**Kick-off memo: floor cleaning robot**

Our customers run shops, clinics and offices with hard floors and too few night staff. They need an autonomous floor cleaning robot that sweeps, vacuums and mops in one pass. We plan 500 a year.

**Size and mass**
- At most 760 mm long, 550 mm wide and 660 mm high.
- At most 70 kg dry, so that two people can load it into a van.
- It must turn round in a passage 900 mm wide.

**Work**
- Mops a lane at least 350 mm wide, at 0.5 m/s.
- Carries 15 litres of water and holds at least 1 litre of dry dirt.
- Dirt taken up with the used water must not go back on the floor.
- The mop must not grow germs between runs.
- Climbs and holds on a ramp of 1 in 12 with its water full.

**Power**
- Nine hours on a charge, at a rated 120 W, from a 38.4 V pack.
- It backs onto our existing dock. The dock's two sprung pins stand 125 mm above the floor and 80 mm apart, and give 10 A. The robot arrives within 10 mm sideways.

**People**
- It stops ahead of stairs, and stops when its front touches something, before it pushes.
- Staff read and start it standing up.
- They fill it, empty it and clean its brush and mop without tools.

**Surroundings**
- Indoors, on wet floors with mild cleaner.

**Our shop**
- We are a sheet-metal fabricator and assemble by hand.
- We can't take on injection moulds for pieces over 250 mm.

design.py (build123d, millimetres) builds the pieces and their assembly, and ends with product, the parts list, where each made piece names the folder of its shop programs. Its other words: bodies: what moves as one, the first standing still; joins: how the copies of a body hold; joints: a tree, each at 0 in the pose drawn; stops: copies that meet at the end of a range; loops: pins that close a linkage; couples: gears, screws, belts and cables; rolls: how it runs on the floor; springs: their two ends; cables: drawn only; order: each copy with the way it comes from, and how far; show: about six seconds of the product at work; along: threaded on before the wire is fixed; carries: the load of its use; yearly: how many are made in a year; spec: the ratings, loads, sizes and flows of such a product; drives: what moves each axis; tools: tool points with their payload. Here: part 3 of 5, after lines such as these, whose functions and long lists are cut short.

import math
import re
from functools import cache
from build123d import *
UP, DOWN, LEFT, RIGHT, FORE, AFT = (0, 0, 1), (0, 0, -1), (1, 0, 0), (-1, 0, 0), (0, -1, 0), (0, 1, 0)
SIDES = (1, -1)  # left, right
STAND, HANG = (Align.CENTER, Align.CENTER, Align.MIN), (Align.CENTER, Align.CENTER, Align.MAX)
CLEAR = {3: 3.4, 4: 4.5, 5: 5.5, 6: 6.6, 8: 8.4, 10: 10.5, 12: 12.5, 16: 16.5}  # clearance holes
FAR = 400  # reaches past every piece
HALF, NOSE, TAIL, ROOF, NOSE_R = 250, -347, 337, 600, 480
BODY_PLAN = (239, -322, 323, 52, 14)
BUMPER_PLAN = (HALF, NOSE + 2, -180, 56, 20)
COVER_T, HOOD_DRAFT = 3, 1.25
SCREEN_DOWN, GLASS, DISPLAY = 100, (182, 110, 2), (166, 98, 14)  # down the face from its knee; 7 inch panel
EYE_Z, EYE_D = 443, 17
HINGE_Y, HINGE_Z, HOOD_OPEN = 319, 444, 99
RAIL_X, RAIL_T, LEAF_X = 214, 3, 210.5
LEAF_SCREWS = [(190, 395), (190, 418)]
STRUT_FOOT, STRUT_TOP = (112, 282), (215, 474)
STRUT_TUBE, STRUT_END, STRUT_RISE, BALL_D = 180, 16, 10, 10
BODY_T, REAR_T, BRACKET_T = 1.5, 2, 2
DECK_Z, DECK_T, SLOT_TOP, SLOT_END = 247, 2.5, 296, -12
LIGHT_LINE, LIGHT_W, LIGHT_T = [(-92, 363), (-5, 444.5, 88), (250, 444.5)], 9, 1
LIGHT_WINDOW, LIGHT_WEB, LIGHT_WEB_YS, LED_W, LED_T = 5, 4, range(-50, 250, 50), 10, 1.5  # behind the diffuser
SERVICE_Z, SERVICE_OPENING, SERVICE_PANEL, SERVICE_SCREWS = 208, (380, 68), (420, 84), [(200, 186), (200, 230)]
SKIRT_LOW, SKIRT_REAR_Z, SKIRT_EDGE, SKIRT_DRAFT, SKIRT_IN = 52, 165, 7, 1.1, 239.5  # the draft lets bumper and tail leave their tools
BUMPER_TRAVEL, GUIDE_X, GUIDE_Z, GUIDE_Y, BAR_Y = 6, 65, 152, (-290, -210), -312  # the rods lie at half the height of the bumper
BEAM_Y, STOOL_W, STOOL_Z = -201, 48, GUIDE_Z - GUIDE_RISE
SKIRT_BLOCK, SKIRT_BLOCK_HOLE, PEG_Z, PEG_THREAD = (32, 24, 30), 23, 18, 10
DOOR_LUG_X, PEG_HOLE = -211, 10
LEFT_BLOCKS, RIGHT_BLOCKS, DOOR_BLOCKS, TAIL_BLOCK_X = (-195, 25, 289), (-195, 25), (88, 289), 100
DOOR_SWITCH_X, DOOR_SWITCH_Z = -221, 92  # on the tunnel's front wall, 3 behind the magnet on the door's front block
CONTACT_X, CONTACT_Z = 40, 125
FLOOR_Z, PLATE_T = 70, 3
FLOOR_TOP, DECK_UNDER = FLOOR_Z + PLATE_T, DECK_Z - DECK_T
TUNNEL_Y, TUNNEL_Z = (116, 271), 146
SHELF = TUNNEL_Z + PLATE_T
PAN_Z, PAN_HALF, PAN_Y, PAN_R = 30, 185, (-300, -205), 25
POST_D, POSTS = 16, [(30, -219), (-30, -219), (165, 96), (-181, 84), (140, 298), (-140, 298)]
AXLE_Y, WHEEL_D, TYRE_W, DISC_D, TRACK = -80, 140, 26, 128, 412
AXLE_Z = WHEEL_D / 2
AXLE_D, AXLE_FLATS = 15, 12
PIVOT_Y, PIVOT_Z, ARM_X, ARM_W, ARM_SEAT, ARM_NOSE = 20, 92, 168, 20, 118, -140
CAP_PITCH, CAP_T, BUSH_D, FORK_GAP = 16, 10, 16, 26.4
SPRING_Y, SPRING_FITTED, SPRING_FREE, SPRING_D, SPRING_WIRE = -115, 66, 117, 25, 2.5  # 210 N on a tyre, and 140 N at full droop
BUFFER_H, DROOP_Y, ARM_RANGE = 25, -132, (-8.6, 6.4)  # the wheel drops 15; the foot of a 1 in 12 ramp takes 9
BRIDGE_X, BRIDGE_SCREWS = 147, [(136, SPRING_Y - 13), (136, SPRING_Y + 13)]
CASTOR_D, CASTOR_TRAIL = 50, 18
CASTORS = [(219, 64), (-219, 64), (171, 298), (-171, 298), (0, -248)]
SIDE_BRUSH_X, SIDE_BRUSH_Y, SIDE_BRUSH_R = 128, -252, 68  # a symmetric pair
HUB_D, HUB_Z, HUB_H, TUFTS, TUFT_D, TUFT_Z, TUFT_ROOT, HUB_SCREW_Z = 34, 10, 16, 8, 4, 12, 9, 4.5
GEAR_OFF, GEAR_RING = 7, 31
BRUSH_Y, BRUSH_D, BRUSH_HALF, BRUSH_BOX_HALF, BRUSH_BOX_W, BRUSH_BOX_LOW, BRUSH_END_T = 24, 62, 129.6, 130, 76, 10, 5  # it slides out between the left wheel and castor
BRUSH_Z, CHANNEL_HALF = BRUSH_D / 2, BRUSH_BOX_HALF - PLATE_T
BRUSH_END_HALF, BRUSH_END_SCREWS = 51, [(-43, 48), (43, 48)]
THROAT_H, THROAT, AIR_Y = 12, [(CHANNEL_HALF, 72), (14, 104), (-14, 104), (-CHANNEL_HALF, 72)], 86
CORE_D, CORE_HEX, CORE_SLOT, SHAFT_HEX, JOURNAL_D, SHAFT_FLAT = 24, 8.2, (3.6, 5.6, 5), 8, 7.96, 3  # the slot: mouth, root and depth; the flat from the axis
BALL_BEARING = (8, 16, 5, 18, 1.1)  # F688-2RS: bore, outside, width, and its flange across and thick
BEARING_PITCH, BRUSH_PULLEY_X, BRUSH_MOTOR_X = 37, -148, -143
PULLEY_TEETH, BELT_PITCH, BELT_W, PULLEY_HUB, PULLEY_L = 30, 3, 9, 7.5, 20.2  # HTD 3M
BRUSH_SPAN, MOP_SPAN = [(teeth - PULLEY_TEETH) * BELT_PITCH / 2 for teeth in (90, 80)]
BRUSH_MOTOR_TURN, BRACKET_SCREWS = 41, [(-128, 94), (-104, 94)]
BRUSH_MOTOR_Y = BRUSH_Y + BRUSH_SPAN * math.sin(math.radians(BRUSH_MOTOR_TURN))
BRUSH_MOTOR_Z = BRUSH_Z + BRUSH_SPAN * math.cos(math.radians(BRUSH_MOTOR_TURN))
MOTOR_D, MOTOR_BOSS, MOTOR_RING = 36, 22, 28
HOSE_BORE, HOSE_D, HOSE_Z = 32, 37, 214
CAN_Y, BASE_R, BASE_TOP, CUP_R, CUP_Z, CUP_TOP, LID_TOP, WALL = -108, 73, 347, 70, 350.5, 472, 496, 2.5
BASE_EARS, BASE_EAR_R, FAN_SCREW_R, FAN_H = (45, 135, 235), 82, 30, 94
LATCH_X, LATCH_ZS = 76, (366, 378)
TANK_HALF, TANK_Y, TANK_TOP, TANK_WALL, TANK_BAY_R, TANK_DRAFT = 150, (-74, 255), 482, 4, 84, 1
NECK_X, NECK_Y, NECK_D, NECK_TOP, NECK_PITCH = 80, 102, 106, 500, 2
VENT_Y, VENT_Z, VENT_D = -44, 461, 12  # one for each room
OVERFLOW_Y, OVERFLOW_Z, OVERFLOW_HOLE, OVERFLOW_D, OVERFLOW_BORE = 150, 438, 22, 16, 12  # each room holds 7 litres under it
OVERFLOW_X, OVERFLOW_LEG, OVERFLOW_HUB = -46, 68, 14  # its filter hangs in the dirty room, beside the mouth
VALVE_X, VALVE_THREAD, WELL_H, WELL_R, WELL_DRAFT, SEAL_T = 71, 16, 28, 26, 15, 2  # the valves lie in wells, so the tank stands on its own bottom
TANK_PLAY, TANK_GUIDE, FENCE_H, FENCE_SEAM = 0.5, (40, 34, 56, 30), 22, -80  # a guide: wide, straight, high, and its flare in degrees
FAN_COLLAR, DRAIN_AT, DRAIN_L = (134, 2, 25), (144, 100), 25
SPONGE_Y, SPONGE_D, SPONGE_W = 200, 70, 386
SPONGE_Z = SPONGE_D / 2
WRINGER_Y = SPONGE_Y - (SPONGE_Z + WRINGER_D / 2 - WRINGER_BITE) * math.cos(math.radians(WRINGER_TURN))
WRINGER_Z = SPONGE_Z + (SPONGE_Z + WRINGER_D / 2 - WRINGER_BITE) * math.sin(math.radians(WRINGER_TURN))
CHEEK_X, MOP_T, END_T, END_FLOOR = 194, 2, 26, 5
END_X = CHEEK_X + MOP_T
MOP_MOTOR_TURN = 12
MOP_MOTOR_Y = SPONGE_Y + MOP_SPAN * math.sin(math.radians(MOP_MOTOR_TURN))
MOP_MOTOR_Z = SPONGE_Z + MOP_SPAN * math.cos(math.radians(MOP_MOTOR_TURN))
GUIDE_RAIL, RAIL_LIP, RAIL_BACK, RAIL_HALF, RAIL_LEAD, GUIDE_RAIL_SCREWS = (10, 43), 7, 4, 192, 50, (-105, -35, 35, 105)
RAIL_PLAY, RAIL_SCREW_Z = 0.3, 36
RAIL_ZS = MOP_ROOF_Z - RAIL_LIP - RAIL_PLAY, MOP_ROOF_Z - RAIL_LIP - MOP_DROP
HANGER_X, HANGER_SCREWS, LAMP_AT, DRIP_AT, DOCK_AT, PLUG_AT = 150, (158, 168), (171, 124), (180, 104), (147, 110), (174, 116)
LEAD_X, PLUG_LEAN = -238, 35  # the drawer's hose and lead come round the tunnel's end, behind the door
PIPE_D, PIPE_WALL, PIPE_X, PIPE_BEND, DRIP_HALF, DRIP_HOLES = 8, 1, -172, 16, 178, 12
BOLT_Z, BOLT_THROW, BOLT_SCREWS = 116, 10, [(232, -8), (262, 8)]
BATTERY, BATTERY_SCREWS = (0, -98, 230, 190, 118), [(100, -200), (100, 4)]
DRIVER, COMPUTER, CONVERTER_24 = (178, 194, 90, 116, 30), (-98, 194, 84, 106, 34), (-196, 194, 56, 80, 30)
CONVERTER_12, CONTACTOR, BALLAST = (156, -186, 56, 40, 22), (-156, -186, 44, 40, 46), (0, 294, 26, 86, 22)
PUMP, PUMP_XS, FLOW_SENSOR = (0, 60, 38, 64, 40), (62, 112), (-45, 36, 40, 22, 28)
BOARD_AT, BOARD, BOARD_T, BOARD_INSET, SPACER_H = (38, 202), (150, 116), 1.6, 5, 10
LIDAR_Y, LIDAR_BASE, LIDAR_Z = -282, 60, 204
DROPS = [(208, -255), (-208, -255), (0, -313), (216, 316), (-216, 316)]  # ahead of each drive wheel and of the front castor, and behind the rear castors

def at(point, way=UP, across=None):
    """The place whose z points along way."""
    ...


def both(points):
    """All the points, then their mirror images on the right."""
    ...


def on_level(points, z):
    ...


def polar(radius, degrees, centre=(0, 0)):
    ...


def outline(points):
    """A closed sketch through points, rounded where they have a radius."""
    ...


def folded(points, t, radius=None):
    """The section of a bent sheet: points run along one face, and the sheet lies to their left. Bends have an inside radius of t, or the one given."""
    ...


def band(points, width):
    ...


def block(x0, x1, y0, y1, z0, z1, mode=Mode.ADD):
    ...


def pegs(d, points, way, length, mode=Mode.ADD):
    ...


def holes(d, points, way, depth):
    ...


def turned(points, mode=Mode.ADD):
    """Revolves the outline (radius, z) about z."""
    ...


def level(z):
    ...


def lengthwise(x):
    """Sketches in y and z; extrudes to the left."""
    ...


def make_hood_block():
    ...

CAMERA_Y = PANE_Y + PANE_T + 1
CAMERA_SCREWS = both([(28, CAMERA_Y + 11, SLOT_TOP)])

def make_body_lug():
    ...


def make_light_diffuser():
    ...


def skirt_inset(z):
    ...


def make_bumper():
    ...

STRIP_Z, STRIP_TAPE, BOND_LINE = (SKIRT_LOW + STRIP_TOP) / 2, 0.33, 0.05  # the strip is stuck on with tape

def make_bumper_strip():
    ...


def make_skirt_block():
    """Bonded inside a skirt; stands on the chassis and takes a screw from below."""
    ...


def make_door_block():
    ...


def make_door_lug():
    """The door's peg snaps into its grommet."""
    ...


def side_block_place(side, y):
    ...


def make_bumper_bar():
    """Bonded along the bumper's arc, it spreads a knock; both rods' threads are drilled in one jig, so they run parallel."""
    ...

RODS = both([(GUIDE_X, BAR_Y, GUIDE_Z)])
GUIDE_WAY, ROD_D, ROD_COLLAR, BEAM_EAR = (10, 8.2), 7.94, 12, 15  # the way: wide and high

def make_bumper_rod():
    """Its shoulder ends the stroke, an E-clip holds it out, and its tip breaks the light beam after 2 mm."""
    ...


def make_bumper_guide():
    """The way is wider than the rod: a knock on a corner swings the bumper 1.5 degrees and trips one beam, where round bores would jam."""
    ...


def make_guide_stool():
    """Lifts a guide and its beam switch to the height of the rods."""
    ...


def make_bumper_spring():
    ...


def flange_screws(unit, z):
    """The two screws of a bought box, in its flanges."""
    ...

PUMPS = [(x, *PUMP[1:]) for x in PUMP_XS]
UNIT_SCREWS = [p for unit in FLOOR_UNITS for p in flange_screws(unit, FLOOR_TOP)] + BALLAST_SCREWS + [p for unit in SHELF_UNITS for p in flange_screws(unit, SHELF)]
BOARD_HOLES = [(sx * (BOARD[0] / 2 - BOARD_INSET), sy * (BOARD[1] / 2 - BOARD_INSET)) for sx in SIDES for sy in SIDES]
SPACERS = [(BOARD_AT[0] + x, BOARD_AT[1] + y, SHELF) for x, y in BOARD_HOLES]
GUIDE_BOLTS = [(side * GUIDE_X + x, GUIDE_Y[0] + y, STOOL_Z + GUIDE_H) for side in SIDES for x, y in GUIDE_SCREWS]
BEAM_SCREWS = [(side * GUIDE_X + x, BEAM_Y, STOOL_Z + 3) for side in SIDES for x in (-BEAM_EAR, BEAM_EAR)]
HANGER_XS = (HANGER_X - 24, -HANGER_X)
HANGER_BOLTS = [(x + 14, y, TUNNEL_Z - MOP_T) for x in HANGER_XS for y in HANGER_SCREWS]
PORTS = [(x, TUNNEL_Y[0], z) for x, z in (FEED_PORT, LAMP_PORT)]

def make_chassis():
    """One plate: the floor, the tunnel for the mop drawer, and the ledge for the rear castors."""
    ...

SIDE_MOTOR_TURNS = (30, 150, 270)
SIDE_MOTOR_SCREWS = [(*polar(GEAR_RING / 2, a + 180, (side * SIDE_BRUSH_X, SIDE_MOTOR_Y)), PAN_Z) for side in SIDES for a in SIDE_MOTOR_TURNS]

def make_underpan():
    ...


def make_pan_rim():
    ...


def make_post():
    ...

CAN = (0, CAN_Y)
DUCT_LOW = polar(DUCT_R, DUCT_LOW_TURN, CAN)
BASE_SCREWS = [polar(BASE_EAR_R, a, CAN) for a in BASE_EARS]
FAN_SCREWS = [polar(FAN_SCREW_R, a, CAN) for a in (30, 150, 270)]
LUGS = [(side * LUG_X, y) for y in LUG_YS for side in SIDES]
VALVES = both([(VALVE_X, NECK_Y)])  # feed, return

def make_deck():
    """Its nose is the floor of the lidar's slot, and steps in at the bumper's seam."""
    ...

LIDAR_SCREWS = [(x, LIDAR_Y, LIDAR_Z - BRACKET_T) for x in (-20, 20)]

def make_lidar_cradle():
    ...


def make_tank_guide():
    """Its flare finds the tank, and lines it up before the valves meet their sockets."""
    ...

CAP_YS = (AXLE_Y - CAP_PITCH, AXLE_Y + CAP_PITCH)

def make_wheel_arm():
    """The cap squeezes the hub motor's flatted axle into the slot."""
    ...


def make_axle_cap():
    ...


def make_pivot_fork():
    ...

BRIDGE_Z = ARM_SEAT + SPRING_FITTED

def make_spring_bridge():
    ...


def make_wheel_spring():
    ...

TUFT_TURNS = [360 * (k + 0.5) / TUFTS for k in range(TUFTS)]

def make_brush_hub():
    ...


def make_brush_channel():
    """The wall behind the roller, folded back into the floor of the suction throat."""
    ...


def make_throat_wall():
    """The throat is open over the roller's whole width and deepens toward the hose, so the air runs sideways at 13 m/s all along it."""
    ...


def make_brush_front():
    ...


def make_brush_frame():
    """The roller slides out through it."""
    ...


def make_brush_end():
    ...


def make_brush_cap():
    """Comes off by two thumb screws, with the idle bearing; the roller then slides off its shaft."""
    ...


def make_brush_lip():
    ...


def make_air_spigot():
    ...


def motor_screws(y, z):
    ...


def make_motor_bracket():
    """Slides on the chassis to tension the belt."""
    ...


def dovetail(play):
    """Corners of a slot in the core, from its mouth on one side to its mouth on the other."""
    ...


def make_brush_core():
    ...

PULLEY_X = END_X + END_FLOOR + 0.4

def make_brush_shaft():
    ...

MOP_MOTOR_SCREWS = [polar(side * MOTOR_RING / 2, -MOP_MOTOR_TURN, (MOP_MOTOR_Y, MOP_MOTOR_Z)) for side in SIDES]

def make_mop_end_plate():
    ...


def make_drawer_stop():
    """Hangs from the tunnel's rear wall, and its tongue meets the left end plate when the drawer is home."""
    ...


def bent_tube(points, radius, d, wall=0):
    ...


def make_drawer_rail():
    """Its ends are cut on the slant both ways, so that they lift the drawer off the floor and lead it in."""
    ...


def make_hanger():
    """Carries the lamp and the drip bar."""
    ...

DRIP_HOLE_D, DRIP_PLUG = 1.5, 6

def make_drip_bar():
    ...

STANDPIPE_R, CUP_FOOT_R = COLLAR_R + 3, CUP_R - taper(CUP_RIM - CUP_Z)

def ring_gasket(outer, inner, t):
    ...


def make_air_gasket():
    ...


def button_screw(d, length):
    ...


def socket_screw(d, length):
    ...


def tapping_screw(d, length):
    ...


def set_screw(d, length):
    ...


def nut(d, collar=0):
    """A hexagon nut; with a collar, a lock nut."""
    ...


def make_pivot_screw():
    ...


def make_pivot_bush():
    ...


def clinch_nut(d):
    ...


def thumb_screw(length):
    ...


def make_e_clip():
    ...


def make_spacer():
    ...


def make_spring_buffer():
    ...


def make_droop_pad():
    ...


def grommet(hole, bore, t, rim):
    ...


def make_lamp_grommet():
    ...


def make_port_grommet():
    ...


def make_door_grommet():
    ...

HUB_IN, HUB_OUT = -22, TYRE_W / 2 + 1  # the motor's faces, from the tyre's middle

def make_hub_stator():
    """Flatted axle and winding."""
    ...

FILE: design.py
def make_hub_rotor():
    """Shell with its magnets and both bearing seats."""
    r, bore = DISC_D / 2, AXLE_D / 2 + 0.03
    with BuildPart() as rotor:
        turned([(0, HUB_OUT), (38, HUB_OUT), (39, HUB_OUT - 0.8), (r, HUB_OUT - 0.8, 1), (r, -TYRE_W / 2 - 1), (r - 5, HUB_IN, 3), (bore, HUB_IN), (bore, HUB_IN + 9.8), (18, HUB_IN + 9.8), (18, HUB_IN + 5), (55, HUB_IN + 5),
                (55, HUB_OUT - 5), (18, HUB_OUT - 5), (18, HUB_IN + 26.2), (bore, HUB_IN + 26.2), (bore, HUB_OUT - 3.5), (0, HUB_OUT - 3.5)])
    return rotor.part


def make_hub_tyre():
    with BuildPart() as tyre:
        turned([(DISC_D / 2, -TYRE_W / 2), (WHEEL_D / 2, -TYRE_W / 2, 4), (WHEEL_D / 2, TYRE_W / 2, 4), (DISC_D / 2, TYRE_W / 2)])
    return tyre.part


CASTOR_AXLE = CASTOR_D / 2 - FLOOR_Z


def make_castor_head():
    with BuildPart() as head:
        turned([(0, 15), (4, 15), (5, 14), (5, 0), (18, 0, 2), (18, -4), (6, -4), (6, -6.4), (8.5, -6.4), (8.5, -8.4), (0, -8.4)])
    return head.part


def make_castor_fork():
    with BuildPart() as fork:
        with BuildSketch(level(-4.2)):
            Circle(18)
            Rectangle(26, 34)
        extrude(amount=-2)
        for x in (-13, 11):
            extrude(lengthwise(x) * outline([(-17, -6), (12, -6), (CASTOR_TRAIL + 9, -20, 6), (CASTOR_TRAIL + 9, CASTOR_AXLE - 10, 5), (CASTOR_TRAIL - 8, CASTOR_AXLE - 10, 6)]), amount=2)
        pegs(6, [(-11, CASTOR_TRAIL, CASTOR_AXLE)], LEFT, 22)
        pegs(10, [(x, CASTOR_TRAIL, CASTOR_AXLE) for x in (-15, 13)], LEFT, 2)
        holes(12.2, [(0, 0, 0)], DOWN, 8)
    return fork.part


def make_castor_wheel():
    r = CASTOR_D / 2
    with BuildPart() as wheel:
        turned([(3.1, -10.8), (7, -10.8), (7, -4.5), (18, -4.5), (18, -9), (r, -9, 3.5), (r, 9, 3.5), (18, 9), (18, 4.5), (7, 4.5), (7, 10.8), (3.1, 10.8)])
    return wheel.part


def make_side_motor():
    with BuildPart() as motor:
        with Locations((0, -GEAR_OFF)):
            Cylinder(18.5, 22, align=HANG)
            Cylinder(17.25, 52.8, align=HANG)
            Cylinder(5, 55.3, align=HANG)
            with GridLocations(22, 1, 2, 1):
                Box(0.5, 3, 58.8, align=HANG)  # terminals
        holes(3, [(*polar(GEAR_RING / 2, a, (0, -GEAR_OFF)), 0) for a in SIDE_MOTOR_TURNS], DOWN, 4)
        Cylinder(6, 5.5, align=STAND)
        Cylinder(3.03, 12, mode=Mode.SUBTRACT)
    return motor.part


def make_side_motor_shaft():
    with BuildPart() as shaft:
        pegs(6, [(0, 0, -5.9)], UP, 26.9)
        block(-3, 3, -2.5, -4, 9, 21, Mode.SUBTRACT)
    return shaft.part


def make_tuft():
    with BuildPart() as tuft:
        with BuildLine(Plane.XZ) as path:
            root = Line((TUFT_ROOT, 0), (HUB_D / 2 + 6, 0))
            TangentArc(root @ 1, (SIDE_BRUSH_R - 1.5, 1.6 - HUB_Z - TUFT_Z), tangent=root % 1)
        with BuildSketch(lengthwise(TUFT_ROOT)):
            Circle(TUFT_D / 2)
        sweep(path=path.line)
    return tuft.part


BRUSH_GEARS, MOP_GEARS, MOTOR_CAN = 26.5, 39.5, 57


def gear_motor(gears):
    with BuildPart() as motor:
        Cylinder(MOTOR_D / 2, gears, align=HANG)
        Cylinder(MOTOR_D / 2 - 0.3, gears + MOTOR_CAN, align=HANG)
        Cylinder(6, gears + MOTOR_CAN + 2, align=HANG)
        with GridLocations(24, 1, 2, 1):
            Box(0.5, 3.2, gears + MOTOR_CAN + 6, align=HANG)  # terminals
        Cylinder(MOTOR_BOSS / 2, 2.5, align=STAND)
        holes(3, [(*p, 0) for p in motor_screws(0, 0)], DOWN, 7)
        Cylinder(4.1, 14, mode=Mode.SUBTRACT)
    return motor.part


def make_gear_motor_shaft():
    with BuildPart() as shaft:
        pegs(8, [(0, 0, -7)], UP, 27)
        block(SHAFT_FLAT, 5, -4, 4, 5, 20, Mode.SUBTRACT)
    return shaft.part


PITCH_R = PULLEY_TEETH * BELT_PITCH / (2 * math.pi)
BELT_LAND, BELT_BACK, PULLEY_FLANGE = 0.38, 0.8, 1.2
BELT_MIDDLE = (PULLEY_HUB + PULLEY_L) / 2


def make_pulley():
    with BuildPart() as pulley:
        with BuildSketch(level(PULLEY_HUB)):
            Circle(PITCH_R - BELT_LAND)
            with PolarLocations(PITCH_R - BELT_LAND - 0.25, PULLEY_TEETH):
                Circle(1.05, mode=Mode.SUBTRACT)
        extrude(amount=PULLEY_L - PULLEY_HUB)
        pegs(32, [(0, 0, PULLEY_HUB), (0, 0, PULLEY_L - PULLEY_FLANGE)], UP, PULLEY_FLANGE)
        Cylinder(10, PULLEY_HUB, align=STAND)
        holes(8, [(0, 0, 0)], UP, PULLEY_L)
        holes(4, [(0, 0, PULLEY_HUB / 2)], LEFT, 10)
    return pulley.part


def belt(span):
    """Lies round pulleys at x = 0 and x = span."""
    land, half_turn = PITCH_R - BELT_LAND, PULLEY_TEETH // 2
    runs = [(BELT_PITCH * (k + 0.5), side * (land - 0.2)) for side in SIDES for k in range(int(span / BELT_PITCH))]
    wraps = [polar(land - 0.2, 360 * k / PULLEY_TEETH + turn, (x, 0)) for x, turn in ((0, 180), (span, 0)) for k in range(-half_turn // 2 + 2, half_turn // 2)]
    with BuildPart() as part:
        with BuildSketch():
            with Locations((span / 2, 0)):
                SlotCenterToCenter(span, 2 * (PITCH_R + BELT_BACK))
                SlotCenterToCenter(span, 2 * land, mode=Mode.SUBTRACT)
            with Locations(*[p for p in runs if 3 < p[0] < span - 3], *wraps):
                Circle(0.85)
        extrude(amount=BELT_W / 2, both=True)
    return part.part


def make_ball_bearing():
    """Its flange lies on z = 0."""
    bore, outside, width, flange, thick = BALL_BEARING
    with BuildPart() as bearing:
        turned([(bore / 2, thick), (flange / 2, thick), (flange / 2, 0), (outside / 2, 0), (outside / 2, thick - width, 0.2), (bore / 2, thick - width)])
    return bearing.part


BEARING_FLANGE = 5


def make_bearing_housing():
    with BuildPart() as housing:
        with BuildSketch():
            SlotCenterToCenter(BEARING_PITCH, 11)
        extrude(amount=BEARING_FLANGE)
        Cylinder(13.5, 9, align=STAND)
        holes(14.1, [(0, 0, 0)], UP, 9)
        holes(18.1, [(0, 0, 1.9)], UP, 5.2)
        holes(5, [(side * BEARING_PITCH / 2, 0, 0) for side in SIDES], UP, BEARING_FLANGE)
    return housing.part


COLLAR_SCREW_Z = 10.6


def make_bearing_insert():
    """Its collar is locked to the shaft."""
    with BuildPart() as insert:
        turned([(4, 0), (7, 0), (7, 2), (9, 2), (9, 7), (7, 7), (7, 12.5), (4, 12.5)])
        holes(3, [(0, 0, COLLAR_SCREW_Z)], AFT, 7)
    return insert.part


def make_strip_brush():
    with BuildPart() as strip:
        extrude(outline(dovetail(0.05) + [(BRUSH_D / 2 - 0.2, -3.4), (BRUSH_D / 2 - 0.2, 3.4)]), amount=BRUSH_HALF, both=True)
    return strip.part

def strut_top(degrees):
    """Where the strut's upper ball lies when the hood is open by so much."""
    ball = Vector(STRUT_TOP[0] - HINGE_Y, STRUT_TOP[1] - HINGE_Z).rotate(Axis.Z, -degrees)
    return HINGE_Y + ball.X, HINGE_Z + ball.Y


STRUT_SHUT = math.dist(STRUT_FOOT, STRUT_TOP)
STRUT_STROKE = math.dist(STRUT_FOOT, strut_top(HOOD_OPEN)) - STRUT_SHUT
STRUT_GUIDE = STRUT_END + STRUT_TUBE - 10


def strut_socket(z, way):
    pegs(15, [(-3, 0, z)], LEFT, 10)
    pegs(8, [(0, 0, z + way * 4)], (0, 0, way), STRUT_END - 4)
    with Locations((0, 0, z)):
        Sphere(BALL_D / 2 + 0.1, mode=Mode.SUBTRACT)


def make_strut_tube():
    with BuildPart() as tube:
        turned([(0, STRUT_END), (7.5, STRUT_END, 2.5), (7.5, STRUT_GUIDE + 10, 1.5), (3.1, STRUT_GUIDE + 10), (3.1, STRUT_GUIDE), (6.1, STRUT_GUIDE), (6.1, STRUT_END + 4), (0, STRUT_END + 4)])
        strut_socket(0, 1)
    return tube.part


def make_strut_rod():
    """Its piston meets the guide when the hood is open."""
    with BuildPart() as rod:
        pegs(12, [(0, 0, STRUT_GUIDE - STRUT_STROKE)], DOWN, 6)
        pegs(6, [(0, 0, STRUT_GUIDE - STRUT_STROKE)], UP, STRUT_SHUT - STRUT_END - STRUT_GUIDE + STRUT_STROKE)
        strut_socket(STRUT_SHUT, -1)
    return rod.part


def ball_stud(longer, length):
    """Its collar is longer by so much, where it stands on a plate further in."""
    with BuildPart() as stud:
        with BuildSketch():
            RegularPolygon(6.5, 6, major_radius=False)
        extrude(amount=3 + longer)
        Cylinder(3.25, STRUT_RISE + longer, align=STAND)
        Cylinder(4, length, align=HANG)
        with Locations((0, 0, STRUT_RISE + longer)):
            Sphere(BALL_D / 2)
    return stud.part


def make_ball_stud():
    return ball_stud(0, 14)


def make_long_ball_stud():
    return ball_stud(RAIL_X - LEAF_X, 17)


# ---------------------------------------------------------------- bought: air and water

def make_fan():
    with BuildPart() as fan:
        turned([(0, 0), (38, 0), (38, 50), (47, 56), (47, FAN_H, 5), (18, FAN_H), (18, FAN_H - 12), (0, FAN_H - 12)])
        with BuildSketch(level(FAN_H - 30)):
            with PolarLocations(47, 10):
                Rectangle(16, 16)
        extrude(amount=12, mode=Mode.SUBTRACT)  # outlets of the impeller
        holes(4, [(x, y - CAN_Y, 0) for x, y in FAN_SCREWS], UP, 11)
    return fan.part


def make_air_filter():
    with BuildPart() as cartridge:
        with BuildSketch():
            Polygon(*[polar(34 + 6 * (k % 2), 5 * k) for k in range(72)], align=None)
        extrude(amount=80)
        pegs(82, [(0, 0, 0), (0, 0, 76)], UP, 4)
        holes(2 * STANDPIPE_R - 2, [(0, 0, 0)], UP, 76)  # grips the standpipe
    return cartridge.part


HOSE_BEND, ELBOW_BEND, ELBOW_LEG, HOSE_SLACK_BORE = 40, 19.5, 42, 30.4  # hose and elbow are stretched over the 32 mm tubes
HOSE_WAY = Vector(-DUCT_LOW[0], AIR_Y - DUCT_LOW[1]).normalized()  # from the elbow toward the roller brush
HOSE_JOINT = Vector(*DUCT_LOW, HOSE_Z) + HOSE_WAY * ELBOW_LEG


def make_air_hose():
    return bent_tube([(0, AIR_Y, FLOOR_TOP + 6), (0, AIR_Y, HOSE_Z), HOSE_JOINT + HOSE_WAY], HOSE_BEND, HOSE_D, (HOSE_D - HOSE_SLACK_BORE) / 2)


def make_air_elbow():
    return bent_tube([HOSE_JOINT - HOSE_WAY, (*DUCT_LOW, HOSE_Z), (*DUCT_LOW, DECK_UNDER - 0.5)], ELBOW_BEND, HOSE_D, (HOSE_D - HOSE_SLACK_BORE) / 2)


def make_hose_joiner():
    with BuildPart() as joiner:
        Cylinder(HOSE_BORE / 2, 40)
        Cylinder(HOSE_BORE / 2 - 2, 40, mode=Mode.SUBTRACT)
    return joiner.part


def make_latch():
    low, ledge = LATCH_ZS[0] - 6, CUP_TOP + WALL
    with BuildPart() as latch:
        block(0, 1.5, -9, 9, low, low + 56)
        extrude(Plane.XZ * outline([(1.5, low + 26), (11, low + 24, 2), (12, low + 56, 4), (1.5, low + 56)]), amount=8, both=True)
        pegs(4, [(6, -10, low + 48)], AFT, 20)
        extrude(Plane.XZ * folded([(6, low + 52), (6, ledge + 1.5), (-9.5, ledge + 1.5)], 1.5), amount=7, both=True)
        holes(CLEAR[3], [(0, 0, z) for z in LATCH_ZS], LEFT, 1.5)
    return latch.part


VALVE_FLANGE, SOCKET_TAIL = TANK_WALL + SEAL_T + 3, 35


def make_tank_valve():
    """Its flange lies inside the tank, and its nut outside."""
    r, tip, seat = VALVE_THREAD / 2, 3 - WELL_H, TANK_WALL + SEAL_T
    with BuildPart() as valve:
        turned([(3, tip), (4.4, tip), (5.9, tip + 2.5), (5.9, -7), (r, -7), (r, seat), (15, seat), (15, VALVE_FLANGE), (8, VALVE_FLANGE), (8, 24), (3, 24)])
    return valve.part


def make_bulkhead_seal():
    """Squeezed a fifth under a flange."""
    return ring_gasket(15, VALVE_THREAD / 2, 1.25 * SEAL_T)


def make_tank_vent():
    r = VENT_D / 2 + 0.5
    with BuildPart() as vent:
        turned([(1.5, 1.5), (7.5, 1.5), (7.5, 0.2), (r, 0.2), (r, -6), (1.5, -6)])
    return vent.part


def make_tank_socket():
    """Stands on the deck, and reaches up into the tank's well."""
    r = VALVE_THREAD / 2
    with BuildPart() as socket:
        turned([(6, 14), (10.5, 19), (12, 19), (12, SEAL_T + 3), (15, SEAL_T + 3), (15, SEAL_T), (r, SEAL_T), (r, -12), (4, -12), (4, -SOCKET_TAIL), (2.5, -SOCKET_TAIL), (2.5, 2), (6, 2)])
    return socket.part


def make_water_filter():
    with BuildPart() as cartridge:
        turned([(8, 0), (28, 0), (28, 6), (26, 6), (26, 104), (28, 104), (28, 110), (0, 110), (0, 104), (8, 104)])
    return cartridge.part


def make_overflow_grommet():
    """The elbow's leg squeezes it against the hole."""
    return grommet(OVERFLOW_HOLE + 0.4, OVERFLOW_D - 0.8, TANK_WALL, 2)


def make_overflow_elbow():
    """The filter is pushed up its short leg, against the hub."""
    with BuildPart() as elbow:
        pegs(OVERFLOW_D + 4, [(0, 0, -OVERFLOW_HUB)], UP, OVERFLOW_HUB + OVERFLOW_D / 2 + 2)
        pegs(OVERFLOW_D, [(0, 0, 0)], DOWN, OVERFLOW_HUB + 15)
        pegs(OVERFLOW_D, [(0, 0, 0)], LEFT, OVERFLOW_LEG)
        chamfer(elbow.edges().sort_by(Axis.X)[-1:] + elbow.edges().sort_by(Axis.Z)[:1], 1)
        holes(OVERFLOW_BORE, [(0, 0, OVERFLOW_BORE / 2 + 1)], DOWN, FAR)
        holes(OVERFLOW_BORE, [(0, 0, 0)], LEFT, OVERFLOW_LEG)
    return elbow.part


def make_hose_elbow():
    """Pushed on the drawer's pipe, which stretches its bore by a tenth; the hose leaves along x."""
    with BuildPart() as elbow:
        pegs(14, [(0, 0, -22)], UP, 28)
        pegs(PIPE_D, [(0, 0, 0)], LEFT, 18)
        holes(0.9 * PIPE_D, [(0, 0, -22)], UP, 25)
        holes(5, [(0, 0, 0)], LEFT, 18)
    return elbow.part


def make_strainer():
    with BuildPart() as strainer:
        turned([(PIPE_D / 2 - 0.2, -12), (6, -12), (6, 90, 2), (0, 90), (0, 89), (5, 89), (5, 0), (PIPE_D / 2 - 0.2, 0)])
    return strainer.part


def make_bar_plug():
    with BuildPart() as plug:
        pegs(PIPE_D, [(0, 0, 0)], UP, 2)
        pegs(PIPE_D - 2 * PIPE_WALL + 0.4, [(0, 0, 0)], DOWN, DRIP_PLUG)
    return plug.part


def make_bolt_plate():
    """In the drawer's cheek: x along the bolt, which shoots toward +x."""
    with BuildPart() as plate:
        block(226, 268, -12, 12, 0, 1)
        for x in (236, 258):
            block(x, x + 5, -4, 4, 1, 7.5)
        holes(5.2, [(226, 0, 4)], LEFT, 42)
        holes(CLEAR[3], [(y, -z, 0) for y, z in BOLT_SCREWS], UP, 1)
    return plate.part


def make_bolt():
    with BuildPart() as bolt:
        pegs(5, [(233, 0, 4)], LEFT, 45)
        pegs(7 - 0.02, [(254.5, 0, 8)], UP, 6)
        block(241 + BOLT_THROW, 258, -1.5, 1.5, 4, 9)
    return bolt.part


# ---------------------------------------------------------------- bought: electrics

FLANGE_T, PANEL_NUT_H = 2, 4


def boxed(unit, fins=0, plugs=()):
    """A cased unit with a flange at each end; plugs are x, y, width, depth and height on its top."""
    _, _, width, length, high = unit
    with BuildPart() as part:
        block(-width / 2, width / 2, -length / 2, length / 2, 1, high)
        Box(min(width, 30), length + 24, FLANGE_T, align=STAND)
        if fins:
            with BuildSketch(level(high)):
                with GridLocations(width / (fins + 1), 1, fins, 1):
                    Rectangle(width / (fins + 1) / 2, 0.6 * length)
            extrude(amount=-5, mode=Mode.SUBTRACT)
        for x, y, wide, deep, tall in plugs:
            block(x - wide / 2, x + wide / 2, y - deep / 2, y + deep / 2, high, high + tall)
        holes(CLEAR[3], flange_screws((0, 0, *unit[2:]), 0), UP, FLANGE_T)
    return part.part


PLUG_H = 8


def make_wheel_driver():
    return boxed(DRIVER, 9, [(x, -50, 20, 10, PLUG_H) for x in (-28, 0, 28)] + [(x, 50, 20, 10, PLUG_H) for x in (-28, 0)])


def make_computer():
    return boxed(COMPUTER, 9, [(x, y, 14, 10, PLUG_H) for x in (-26, 0, 26) for y in (-45, 45)])


def make_converter_24():
    return boxed(CONVERTER_24, 5, [(0, y, 24, 10, PLUG_H) for y in (-33, 33)])


def make_converter_12():
    return boxed(CONVERTER_12, 0, [(x, 0, 14, 12, PLUG_H) for x in (-16, 16)])


def make_contactor():
    return boxed(CONTACTOR, 0, [(x, y, 10, 10, PLUG_H) for x in (-12, 12) for y in (-11, 11)])


def make_ballast():
    return boxed(BALLAST, 0, [(0, y, 14, 10, PLUG_H) for y in (-34, 34)])


def make_pump():
    _, _, width, length, high = PUMP
    with BuildPart() as pump:
        Box(30, length + 24, FLANGE_T, align=STAND)
        block(-width / 2, width / 2, length / 2 - 26, length / 2, FLANGE_T, high)
        pegs(32, [(0, -length / 2, high / 2)], AFT, length - 26)
        pegs(8, [(x, length / 2 - 13, high) for x in (-10, 10)], UP, 10)  # hose tails
        holes(CLEAR[3], flange_screws((0, 0, *PUMP[2:]), 0), UP, FLANGE_T)
    return pump.part


def make_flow_sensor():
    _, _, width, _, high = FLOW_SENSOR
    with BuildPart() as sensor:
        add(boxed(FLOW_SENSOR, 0, [(0, 0, 10, 8, PLUG_H)]))
        pegs(8, [(-width / 2 - 10, 0, high / 2)], LEFT, width + 20)  # hose tails
    return sensor.part


def make_battery():
    _, y, width, length, high = BATTERY
    with BuildPart() as pack:
        Box(width, length, high, align=STAND)
        fillet(pack.edges().filter_by(Axis.Z), 5)
        with Locations(*both([(BATTERY_SCREWS[0][0], 0)])):
            Box(20, length + 28, FLANGE_T, align=STAND)
        block(-100, -50, -30, 30, high, high + 14)  # fuse holder and sockets
        holes(CLEAR[5], [(x, v - y, 0) for x, v in both(BATTERY_SCREWS)], UP, FLANGE_T)
    return pack.part


def make_controller_board():
    with BuildPart() as board:
        with BuildSketch():
            RectangleRounded(*BOARD, 3)
            with Locations(*BOARD_HOLES):
                Circle(1.6, mode=Mode.SUBTRACT)
        extrude(amount=BOARD_T)
    return board.part


def make_lidar():
    with BuildPart() as lidar:
        with BuildSketch():
            RectangleRounded(LIDAR_BASE, LIDAR_BASE, 4)
        extrude(amount=DECK_Z + 1.5 - LIDAR_Z)
        Cylinder(21, SLOT_TOP - 2 - LIDAR_Z, align=STAND)
        holes(3, [(x, 0, 0) for x, _, _ in LIDAR_SCREWS], UP, 6)
    return lidar.part


def make_depth_camera():
    with BuildPart() as camera:
        Box(76, 22, 26, align=(Align.CENTER, Align.MIN, Align.MIN))
        holes(9, [(x, 0, 15) for x in (-24, 0, 24)], AFT, 1.5)
        holes(3, [(x, y - CAMERA_Y, 0) for x, y, _ in CAMERA_SCREWS], UP, 6)
    return camera.part


def make_eye_camera():
    with BuildPart() as camera:
        turned([(0, 0.6), (6, 0.6), (6, 1), (EYE_D / 2 - 0.1, 1), (EYE_D / 2 - 0.1, -COVER_T - 0.3), (12, -COVER_T - 0.3), (12, -16), (0, -16)])
    return camera.part


def make_screen():
    with BuildPart() as screen:
        with BuildSketch():
            RectangleRounded(*GLASS[:2], 5)
        extrude(amount=GLASS[2])
        Box(*DISPLAY, align=HANG)
        with BuildSketch(level(GLASS[2])):
            Rectangle(164, 94)
        extrude(amount=-0.3, mode=Mode.SUBTRACT)  # the lit area, inside its border
    return screen.part


def make_speaker():
    with BuildPart() as speaker:
        turned([(26.5, 0), (26.5, -2), (19.5, -8), (12.5, -8), (12.5, -16), (0, -16), (0, -3), (8, -6), (23, -1.5), (23.5, 0)])
    return speaker.part


def make_led_strip():
    with BuildPart() as strip:
        with BuildSketch():
            add(band(LIGHT_LINE, LED_W))
        extrude(amount=LED_T)
    return strip.part


def make_drop_sensor():
    with BuildPart() as sensor:
        turned([(0, -12), (6, -12), (6, 0), (8, 0), (8, 4), (6, 4), (6, 24), (0, 24)])
    return sensor.part


def make_beam_switch():
    with BuildPart() as switch:
        Box(2 * BEAM_EAR + 8, 8, 3, align=STAND)
        Box(22, 5, 30, align=STAND)
        block(-6.5, 6.5, -4, 4, 14, 30, Mode.SUBTRACT)
        holes(CLEAR[3], both([(BEAM_EAR, 0, 0)]), UP, 3)
    return switch.part


def make_reed_switch():
    with BuildPart() as switch:
        Box(14, 28, 7, align=STAND)
    return switch.part


def make_stop_button():
    with BuildPart() as button:
        turned([(0, 14), (10, 13.5), (15, 11, 2), (15, 7.5), (7, 7), (7, 3), (10, 3), (10, 0), (8, 0), (8, -30), (0, -30)])
    return button.part


def panel_nut(d):
    with BuildPart() as ring:
        with BuildSketch():
            RegularPolygon(d / 2 + 2, 6, major_radius=False)
            Circle(d / 2, mode=Mode.SUBTRACT)
        extrude(amount=PANEL_NUT_H)
    return ring.part


def make_main_switch():
    with BuildPart() as switch:
        turned([(0, 4), (7, 4), (8, 2), (11.5, 2), (11.5, 0), (10, 0), (10, -12), (9.3, -12), (9.3, -20), (0, -20)])
    return switch.part


LAMP_HALF, LAMP_SOCKET_L = 165, 14


def make_uv_lamp():
    with BuildPart() as lamp:
        Cylinder(7.5, 2 * LAMP_HALF)
        with Locations((0, 0, LAMP_HALF)), GridLocations(6, 6, 2, 2):
            Cylinder(1.1, 7, align=STAND)
    return lamp.part


def make_lamp_socket():
    with BuildPart() as socket:
        Cylinder(9, LAMP_SOCKET_L, align=STAND)
        with GridLocations(6, 6, 2, 2):
            Cylinder(1.1, 8, align=STAND, mode=Mode.SUBTRACT)
    return socket.part


PLUG_OUT = -END_X - LEAD_X


def make_drawer_plug():
    """On the lead; pushed into the drawer's socket by hand, where its key finds the groove. The lead leaves along x."""
    with BuildPart() as plug:
        turned([(0, 4), (4, 4), (4.9, 5), (4.9, 14), (7.5, 14), (7.5, PLUG_OUT + 6, 3), (0, PLUG_OUT + 6)])
        block(4, 5.9, -0.9, 0.9, 6, 14)
        pegs(9, [(0, 0, PLUG_OUT)], LEFT, 16)
    return plug.part


def make_drawer_socket():
    with BuildPart() as socket:
        turned([(0, -10), (7, -10), (7, 0), (9, 0), (9, 14), (5.6, 14), (5, 13), (5, 3), (0, 3)])
        block(4, 6, -1, 1, 5, 14, Mode.SUBTRACT)
    return socket.part


# ---------------------------------------------------------------- places

HOME = Location()
HANDS = [Rot(0, 0, 90 - 90 * side) for side in SIDES]  # a left piece turned round for the right


def each(points, way=UP):
    return [at(point, way) for point in points]


def outward(point, across=None, way=1):
    """A place on the left and one on the right, each with z pointing out to its side."""
    return [at((side * point[0], *point[1:]), (side * way, 0, 0), across) for side in SIDES]


def turned_pair(x, y, z):
    return [Pos(side * x, y, z) * hand for side, hand in zip(SIDES, HANDS)]


ARM_XS = [side * ARM_X for side in SIDES]
WHEELS = outward((TRACK / 2, AXLE_Y, AXLE_Z), AFT)
CASTOR_AXLES = [(x, y + CASTOR_TRAIL, CASTOR_D / 2) for x, y in CASTORS]
SIDE_BRUSHES = both([(SIDE_BRUSH_X, SIDE_BRUSH_Y)])
SIDE_MOTORS = [Pos(*point, PAN_Z + BRACKET_T) * Rot(180, 0, 0) for point in SIDE_BRUSHES]
MOP_BELT_WAY = (0, math.sin(math.radians(MOP_MOTOR_TURN)), math.cos(math.radians(MOP_MOTOR_TURN)))
BRUSH_BELT_WAY = (0, *polar(1, 90 - BRUSH_MOTOR_TURN))
BRUSH_FLAT_WAY = Vector(0, *polar(1, 90 - BRUSH_MOTOR_TURN + 3 * 360 / PULLEY_TEETH))  # three teeth off the belt's line
ROLLER, SPONGE = at((0, BRUSH_Y, BRUSH_Z), LEFT, -BRUSH_FLAT_WAY), at((0, SPONGE_Y, SPONGE_Z), LEFT, MOP_BELT_WAY)
BEARING = at((-BRUSH_BOX_HALF - BRUSH_END_T, BRUSH_Y, BRUSH_Z), RIGHT, AFT)
BALL_BEARINGS = [place for point in ((SPONGE_Y, SPONGE_Z), (WRINGER_Y, WRINGER_Z)) for place in outward((END_X, *point), way=-1)] + [at((BRUSH_BOX_HALF + BRUSH_END_T, BRUSH_Y, BRUSH_Z), LEFT)]
BRUSH_PLATES = outward((BRUSH_BOX_HALF, BRUSH_Y, 0), AFT)
BRUSH_PLATES[1] *= Rot(0, 0, 180)
BRUSH_MOTOR, MOP_MOTOR = (BRUSH_MOTOR_X, BRUSH_MOTOR_Y, BRUSH_MOTOR_Z), (CHEEK_X, MOP_MOTOR_Y, MOP_MOTOR_Z)
PULLEYS = [at((BRUSH_PULLEY_X, BRUSH_Y, BRUSH_Z), RIGHT, -BRUSH_FLAT_WAY), at((BRUSH_PULLEY_X, *BRUSH_MOTOR[1:]), RIGHT, BRUSH_FLAT_WAY),
           at((PULLEY_X, SPONGE_Y, SPONGE_Z), LEFT, MOP_BELT_WAY), at((PULLEY_X, *MOP_MOTOR[1:]), LEFT, MOP_BELT_WAY)]
CANISTER = Pos(*CAN, 0)
NECKS = both([(NECK_X, NECK_Y)])
STRUT_X = RAIL_X + RAIL_T + STRUT_RISE
STRUT_WAY = tuple(Vector(0, STRUT_TOP[0] - STRUT_FOOT[0], STRUT_TOP[1] - STRUT_FOOT[1]).normalized())
STRUTS = [at((side * STRUT_X, *STRUT_FOOT), STRUT_WAY, (side, 0, 0)) for side in SIDES]
BOLT = at((-END_X, 0, BOLT_Z), RIGHT, AFT)
TAIL_WAY = (0, math.cos(math.radians(SKIRT_DRAFT)), math.sin(math.radians(SKIRT_DRAFT)))
CONTACTS = each(both([(CONTACT_X, TAIL - skirt_inset(CONTACT_Z), CONTACT_Z)]), TAIL_WAY)
DOOR_PLACES = [side_block_place(-1, y) for y in DOOR_BLOCKS]
GEAR_MOTOR_SCREWS = [at((BRUSH_MOTOR_X - PLATE_T, *p), RIGHT) for p in motor_screws(*BRUSH_MOTOR[1:])] + [at((END_X, *p), LEFT) for p in MOP_MOTOR_SCREWS]
SERVICE_POINTS, LEAF_POINTS = [[(x, BODY_PLAN[2], z) for x, z in both(points)] for points in (SERVICE_SCREWS, LEAF_SCREWS)]
CLINCH_NUTS_4 = each(on_level(GUIDE_BOLTS, STOOL_Z - BRACKET_T) + on_level(BASE_SCREWS + LUGS, DECK_UNDER), DOWN) + [at(point, FORE) * Pos(0, 0, REAR_T) for point in SERVICE_POINTS]
CLINCH_NUTS_5 = each(on_level(both(BATTERY_SCREWS), FLOOR_Z), DOWN) + [at(point, FORE) * Pos(0, 0, REAR_T + PLATE_T) for point in LEAF_POINTS]
CLIP_X, CLIP_Y = 133, -23  # the hub motors' cables hang from here
TANK_GUIDES = (turned_pair(TANK_HALF + TANK_PLAY, 170, DECK_Z) + [Pos(x, TANK_Y[1] + TANK_PLAY, DECK_Z) * Rot(0, 0, 90) for x in (60, -60)]
               + [Pos(x, TANK_Y[0] - TANK_PLAY, DECK_Z) * Rot(0, 0, -90) for x in (120, -120)])
VALVE_PLACES, SOCKET_PLACES = each(on_level(VALVES, DECK_Z + WELL_H)), each(on_level(VALVES, DECK_Z))
MOP_CASE = at(MOP_MOTOR, LEFT, MOP_BELT_WAY) * Rot(0, 0, 45)
DRAWER_PLUG, HOSE_ELBOW = at((-END_X, *PLUG_AT), RIGHT, (0, *polar(1, 180 - PLUG_LEAN))), at((LEAD_X, *DOCK_AT), RIGHT, FORE)


def unit_place(unit, z):
    return Pos(*unit[:2], z)


if __name__ == "__main__":
    hood_block, skirt_block, door_block, body_lug, post = make_hood_block(), make_skirt_block(), make_door_block(), make_body_lug(), make_post()
    diffuser, led_strip, end_plate, hanger, gasket = make_light_diffuser(), make_led_strip(), make_mop_end_plate(), make_hanger(), make_air_gasket()
    castor_head, castor_fork, castor_wheel, tuft, pulley = make_castor_head(), make_castor_fork(), make_castor_wheel(), make_tuft(), make_pulley()
    motor_shaft, port_grommet, ball_bearing, tank_guide, seal = make_gear_motor_shaft(), make_port_grommet(), make_ball_bearing(), make_tank_guide(), make_bulkhead_seal()
    assembly = Compound(children=[
        HOME * make_chassis(),  # Chassis-1
        *[place * clinch_nut(4) for place in CLINCH_NUTS_4],  # Clinch nut M4
        *[place * clinch_nut(5) for place in CLINCH_NUTS_5],  # Clinch nut M5
        HOME * make_pan_rim(),  # Pan rim-1
        HOME * make_underpan(),  # Underpan-1
        HOME * make_brush_channel(),  # Brush channel-1
        HOME * make_throat_wall(),  # Throat wall-1
        HOME * make_brush_front(),  # Brush front-1
        *[Pos(side * (CHANNEL_HALF + PLATE_T / 2), BRUSH_Y, 0) * Location(Plane.YZ) * make_brush_frame() for side in SIDES],  # Brush frame
        BRUSH_PLATES[1] * make_brush_end(),  # Brush end-1
        *[BRUSH_PLATES[1] * Pos(*point, BRUSH_END_T) * button_screw(4, 8) for point in BRUSH_END_SCREWS],  # Brush end screw
        BRUSH_PLATES[0] * make_brush_cap(),  # Brush cap-1
        *[BRUSH_PLATES[0] * Pos(*point, BRUSH_END_T) * thumb_screw(8) for point in BRUSH_END_SCREWS],  # Brush thumb screw
        Pos(0, AIR_Y, FLOOR_TOP) * make_air_spigot(),  # Air spigot-1
        HOME * make_motor_bracket(),  # Motor bracket-1
        *[place * button_screw(5, 6) for place in each(on_level(BRACKET_SCREWS, FLOOR_Z), DOWN)],  # Bracket screw
        *[Pos(x, GUIDE_Y[0], 0) * make_guide_stool() for x, _, _ in RODS],  # Guide stool
        HOME * make_drawer_stop(),  # Drawer stop-1
        *[Pos(DOOR_LUG_X, y, FLOOR_TOP) * make_door_lug() for y in DOOR_BLOCKS],  # Door lug
        *[at((DOOR_LUG_X, y, FLOOR_TOP + PEG_Z), RIGHT) * make_door_grommet() for y in DOOR_BLOCKS],  # Door grommet
        at((DOOR_SWITCH_X, TUNNEL_Y[0] - PLATE_T, DOOR_SWITCH_Z), FORE, LEFT) * make_reed_switch(),  # Door switch-1
        *[place * make_pivot_fork() for place in turned_pair(ARM_X, PIVOT_Y, FLOOR_TOP)],  # Pivot fork
        *[Pos(0, y, z) * hand * make_drawer_rail() for y, z, hand in zip(TUNNEL_Y, RAIL_ZS, HANDS)],  # Drawer rail
        *[at((x, y - side * PLATE_T, z + RAIL_SCREW_Z), (0, -side, 0)) * tapping_screw(2.9, 9.5) for y, z, side in zip(TUNNEL_Y, RAIL_ZS, SIDES) for x in GUIDE_RAIL_SCREWS],  # Rail screw
        *[Pos(x, 0, 0) * hanger for x in HANGER_XS],  # Hanger
        *[place * button_screw(3, 5) for place in each(HANGER_BOLTS, DOWN)],  # Hanger screw
        Pos(0, *DRIP_AT) * make_drip_bar(),  # Drip bar-1
        at((-DRIP_HALF, *DRIP_AT), RIGHT) * make_bar_plug(),  # Bar plug-1
        *[at((x + MOP_T, *LAMP_AT), LEFT) * make_lamp_grommet() for x in HANGER_XS],  # Lamp grommet
        at((0, *LAMP_AT), LEFT) * make_uv_lamp(),  # UV lamp-1
        at((LAMP_HALF, *LAMP_AT), LEFT) * make_lamp_socket(),  # Lamp socket-1
        *[place * port_grommet for place in each(PORTS, AFT) + [Pos(*DRAIN_AT, FLOOR_TOP)]],  # Port grommet

        ROLLER * make_brush_core(),  # Brush core-1
        *[ROLLER * Rot(0, 0, 90 * k) * make_strip_brush() for k in range(4)],  # Strip brush
        ROLLER * make_brush_shaft(),  # Brush shaft-1
        BEARING * make_bearing_housing(),  # Bearing housing-1
        BEARING * make_bearing_insert(),  # Bearing insert-1
        BEARING * at((0, JOURNAL_D / 2 + 3, COLLAR_SCREW_Z), AFT) * set_screw(3, 3),  # Collar screw-1
        *[BEARING * Pos(side * BEARING_PITCH / 2, 0, BEARING_FLANGE) * button_screw(4, 10) for side in SIDES],  # Bearing screw
        *[place * ball_bearing for place in BALL_BEARINGS],  # Ball bearing
        at((0, BRUSH_Y + BRUSH_BOX_W / 2, 1), AFT, RIGHT) * make_brush_lip(),  # Brush lip-1
        at(BRUSH_MOTOR, RIGHT, UP) * gear_motor(BRUSH_GEARS),  # Brush motor-1
        at(BRUSH_MOTOR, RIGHT, BRUSH_FLAT_WAY) * motor_shaft,  # Brush motor shaft-1
        *[place * button_screw(3, 8) for place in GEAR_MOTOR_SCREWS],  # Motor screw
        *[place * pulley for place in PULLEYS],  # Pulley
        *[place * at((SHAFT_FLAT + 6, 0, PULLEY_HUB / 2), LEFT) * set_screw(4, 6) for place in PULLEYS],  # Pulley screw
        at((BRUSH_PULLEY_X - BELT_MIDDLE, BRUSH_Y, BRUSH_Z), RIGHT, BRUSH_BELT_WAY) * belt(BRUSH_SPAN),  # Belt-1

        PULLEYS[2] * Pos(0, 0, BELT_MIDDLE) * belt(MOP_SPAN),  # Mop belt-1

        *[place * castor_head for place in each(on_level(CASTORS, FLOOR_Z))],  # Castor head
        *[Pos(x, y, FLOOR_Z) * castor_fork for x, y in CASTORS],  # Castor fork
        *[place * castor_wheel for place in each(CASTOR_AXLES, LEFT)],  # Castor wheel
        *[place * nut(10, 3) for place in each(on_level(CASTORS, FLOOR_TOP))],  # Castor nut
        *[Pos(x, 0, 0) * make_wheel_arm() for x in ARM_XS],  # Wheel arm
        *[at((x + side * ARM_W / 2, PIVOT_Y, PIVOT_Z), (side, 0, 0)) * make_pivot_bush() for x in ARM_XS for side in SIDES],  # Pivot bush
        *[place * make_hub_stator() for place in WHEELS],  # Hub stator
        *[place * make_hub_rotor() for place in WHEELS],  # Hub rotor
        *[place * make_hub_tyre() for place in WHEELS],  # Hub tyre
        *[Pos(x, AXLE_Y, AXLE_Z - AXLE_FLATS / 2 - CAP_T) * make_axle_cap() for x in ARM_XS],  # Axle cap
        *[at((x, y, AXLE_Z - AXLE_FLATS / 2 - CAP_T), DOWN) * socket_screw(6, 25) for x in ARM_XS for y in CAP_YS],  # Cap screw
        *[place * make_pivot_screw() for place in outward((ARM_X - FORK_GAP / 2, PIVOT_Y, PIVOT_Z))],  # Pivot screw
        *[place * nut(8, 2.4) for place in outward((ARM_X - FORK_GAP / 2 - PLATE_T, PIVOT_Y, PIVOT_Z), way=-1)],  # Pivot nut
        *[at((x, DROOP_Y, FLOOR_TOP), DOWN) * make_droop_pad() for x in ARM_XS],  # Droop pad
        *[at((x, SPRING_Y, z), way) * make_spring_buffer() for z, way in ((ARM_SEAT, UP), (BRIDGE_Z, DOWN)) for x in ARM_XS],  # Spring buffer
        *[Pos(x, SPRING_Y, BRIDGE_Z + PLATE_T) * nut(6, 1.8) for x in ARM_XS],  # Buffer nut
        *[Pos(x, SPRING_Y, ARM_SEAT) * make_wheel_spring() for x in ARM_XS],  # Wheel spring
        *[place * make_spring_bridge() for place in turned_pair(0, SPRING_Y, 0)],  # Spring bridge
        *[place * socket_screw(6, 16) for place in each(on_level(both(BRIDGE_SCREWS), FLOOR_TOP + PLATE_T))],  # Bridge screw
        *[place * nut(6, 1.8) for place in each(on_level(both(BRIDGE_SCREWS), FLOOR_Z), DOWN)],  # Bridge nut

        *[place * make_side_motor() for place in SIDE_MOTORS],  # Side motor
        *[place * make_side_motor_shaft() for place in SIDE_MOTORS],  # Side motor shaft
        *[place * button_screw(3, 5) for place in each(SIDE_MOTOR_SCREWS, DOWN)],  # Side motor screw
        *[Pos(*point, HUB_Z) * make_brush_hub() for point in SIDE_BRUSHES],  # Brush hub
        *[Pos(*point, HUB_Z + TUFT_Z) * Rot(0, 0, turn) * tuft for point in SIDE_BRUSHES for turn in TUFT_TURNS],  # Tuft
        *[at((x, y + 12.5, HUB_Z + HUB_SCREW_Z), AFT) * set_screw(4, 10) for x, y in SIDE_BRUSHES],  # Hub screw

        HOME * make_bumper(),  # Bumper-1
        Pos(0, BUMPER_PLAN[1], STRIP_Z) * Rot(-SKIRT_DRAFT, 0, 0) * Pos(0, -BUMPER_PLAN[1], -STRIP_Z) * make_bumper_strip(),  # Bumper strip-1
        HOME * make_bumper_bar(),  # Bumper bar-1
        *[place * make_bumper_rod() for place in each(RODS, AFT)],  # Bumper rod
        *[place * make_bumper_spring() for place in each(RODS, AFT)],  # Bumper spring
        *[at((x, GUIDE_Y[1], z), AFT, DOWN) * make_e_clip() for x, _, z in RODS],  # Rod clip
        *[Pos(x, GUIDE_Y[0], STOOL_Z) * make_bumper_guide() for x, _, _ in RODS],  # Bumper guide
        *[place * socket_screw(4, 40) for place in each(GUIDE_BOLTS)],  # Guide screw
        *[Pos(x, BEAM_Y, STOOL_Z) * make_beam_switch() for x, _, _ in RODS],  # Beam switch
        *[place * button_screw(3, 6) for place in each(BEAM_SCREWS)],  # Beam screw
        *[place * make_drop_sensor() for place in each(on_level(DROPS, FLOOR_TOP))],  # Drop sensor
        *[place * panel_nut(12) for place in each(on_level(DROPS, FLOOR_Z), DOWN)],  # Sensor nut

        unit_place(BATTERY, FLOOR_TOP) * make_battery(),  # Battery-1
        *[place * button_screw(5, 8) for place in each(on_level(both(BATTERY_SCREWS), FLOOR_TOP + FLANGE_T))],  # Battery screw
        unit_place(CONVERTER_12, FLOOR_TOP) * make_converter_12(),  # Converter 12 V-1
        unit_place(CONTACTOR, FLOOR_TOP) * make_contactor(),  # Contactor-1
        *[unit_place(unit, FLOOR_TOP) * make_pump() for unit in PUMPS],  # Pump
        unit_place(FLOW_SENSOR, FLOOR_TOP) * make_flow_sensor(),  # Flow sensor-1
        unit_place(BALLAST, FLOOR_TOP) * Rot(0, 0, 90) * make_ballast(),  # Lamp ballast-1
        unit_place(DRIVER, SHELF) * make_wheel_driver(),  # Wheel driver-1
        unit_place(COMPUTER, SHELF) * make_computer(),  # Computer-1
        unit_place(CONVERTER_24, SHELF) * make_converter_24(),  # Converter 24 V-1
        *[Pos(x, y, z + FLANGE_T) * button_screw(3, 5) for x, y, z in UNIT_SCREWS],  # Unit screw
        *[place * make_spacer() for place in each(SPACERS)],  # Spacer
        unit_place(BOARD_AT, SHELF + SPACER_H) * make_controller_board(),  # Controller board-1
        *[place * button_screw(3, 6) for place in each(on_level(SPACERS, SHELF + SPACER_H + BOARD_T))],  # Board screw

        *[place * post for place in each(on_level(POSTS, FLOOR_TOP))],  # Post
        *[place * button_screw(6, 16) for z, way in ((FLOOR_Z, DOWN), (DECK_Z, UP)) for place in each(on_level(POSTS, z), way)],  # Post screw
        HOME * make_air_hose(),  # Air hose-1
        at(HOSE_JOINT, HOSE_WAY) * make_hose_joiner(),  # Hose joiner-1
        HOME * make_air_elbow(),  # Air elbow-1
        HOME * make_deck(),  # Deck-1
        HOME * make_lidar_cradle(),  # Lidar cradle-1
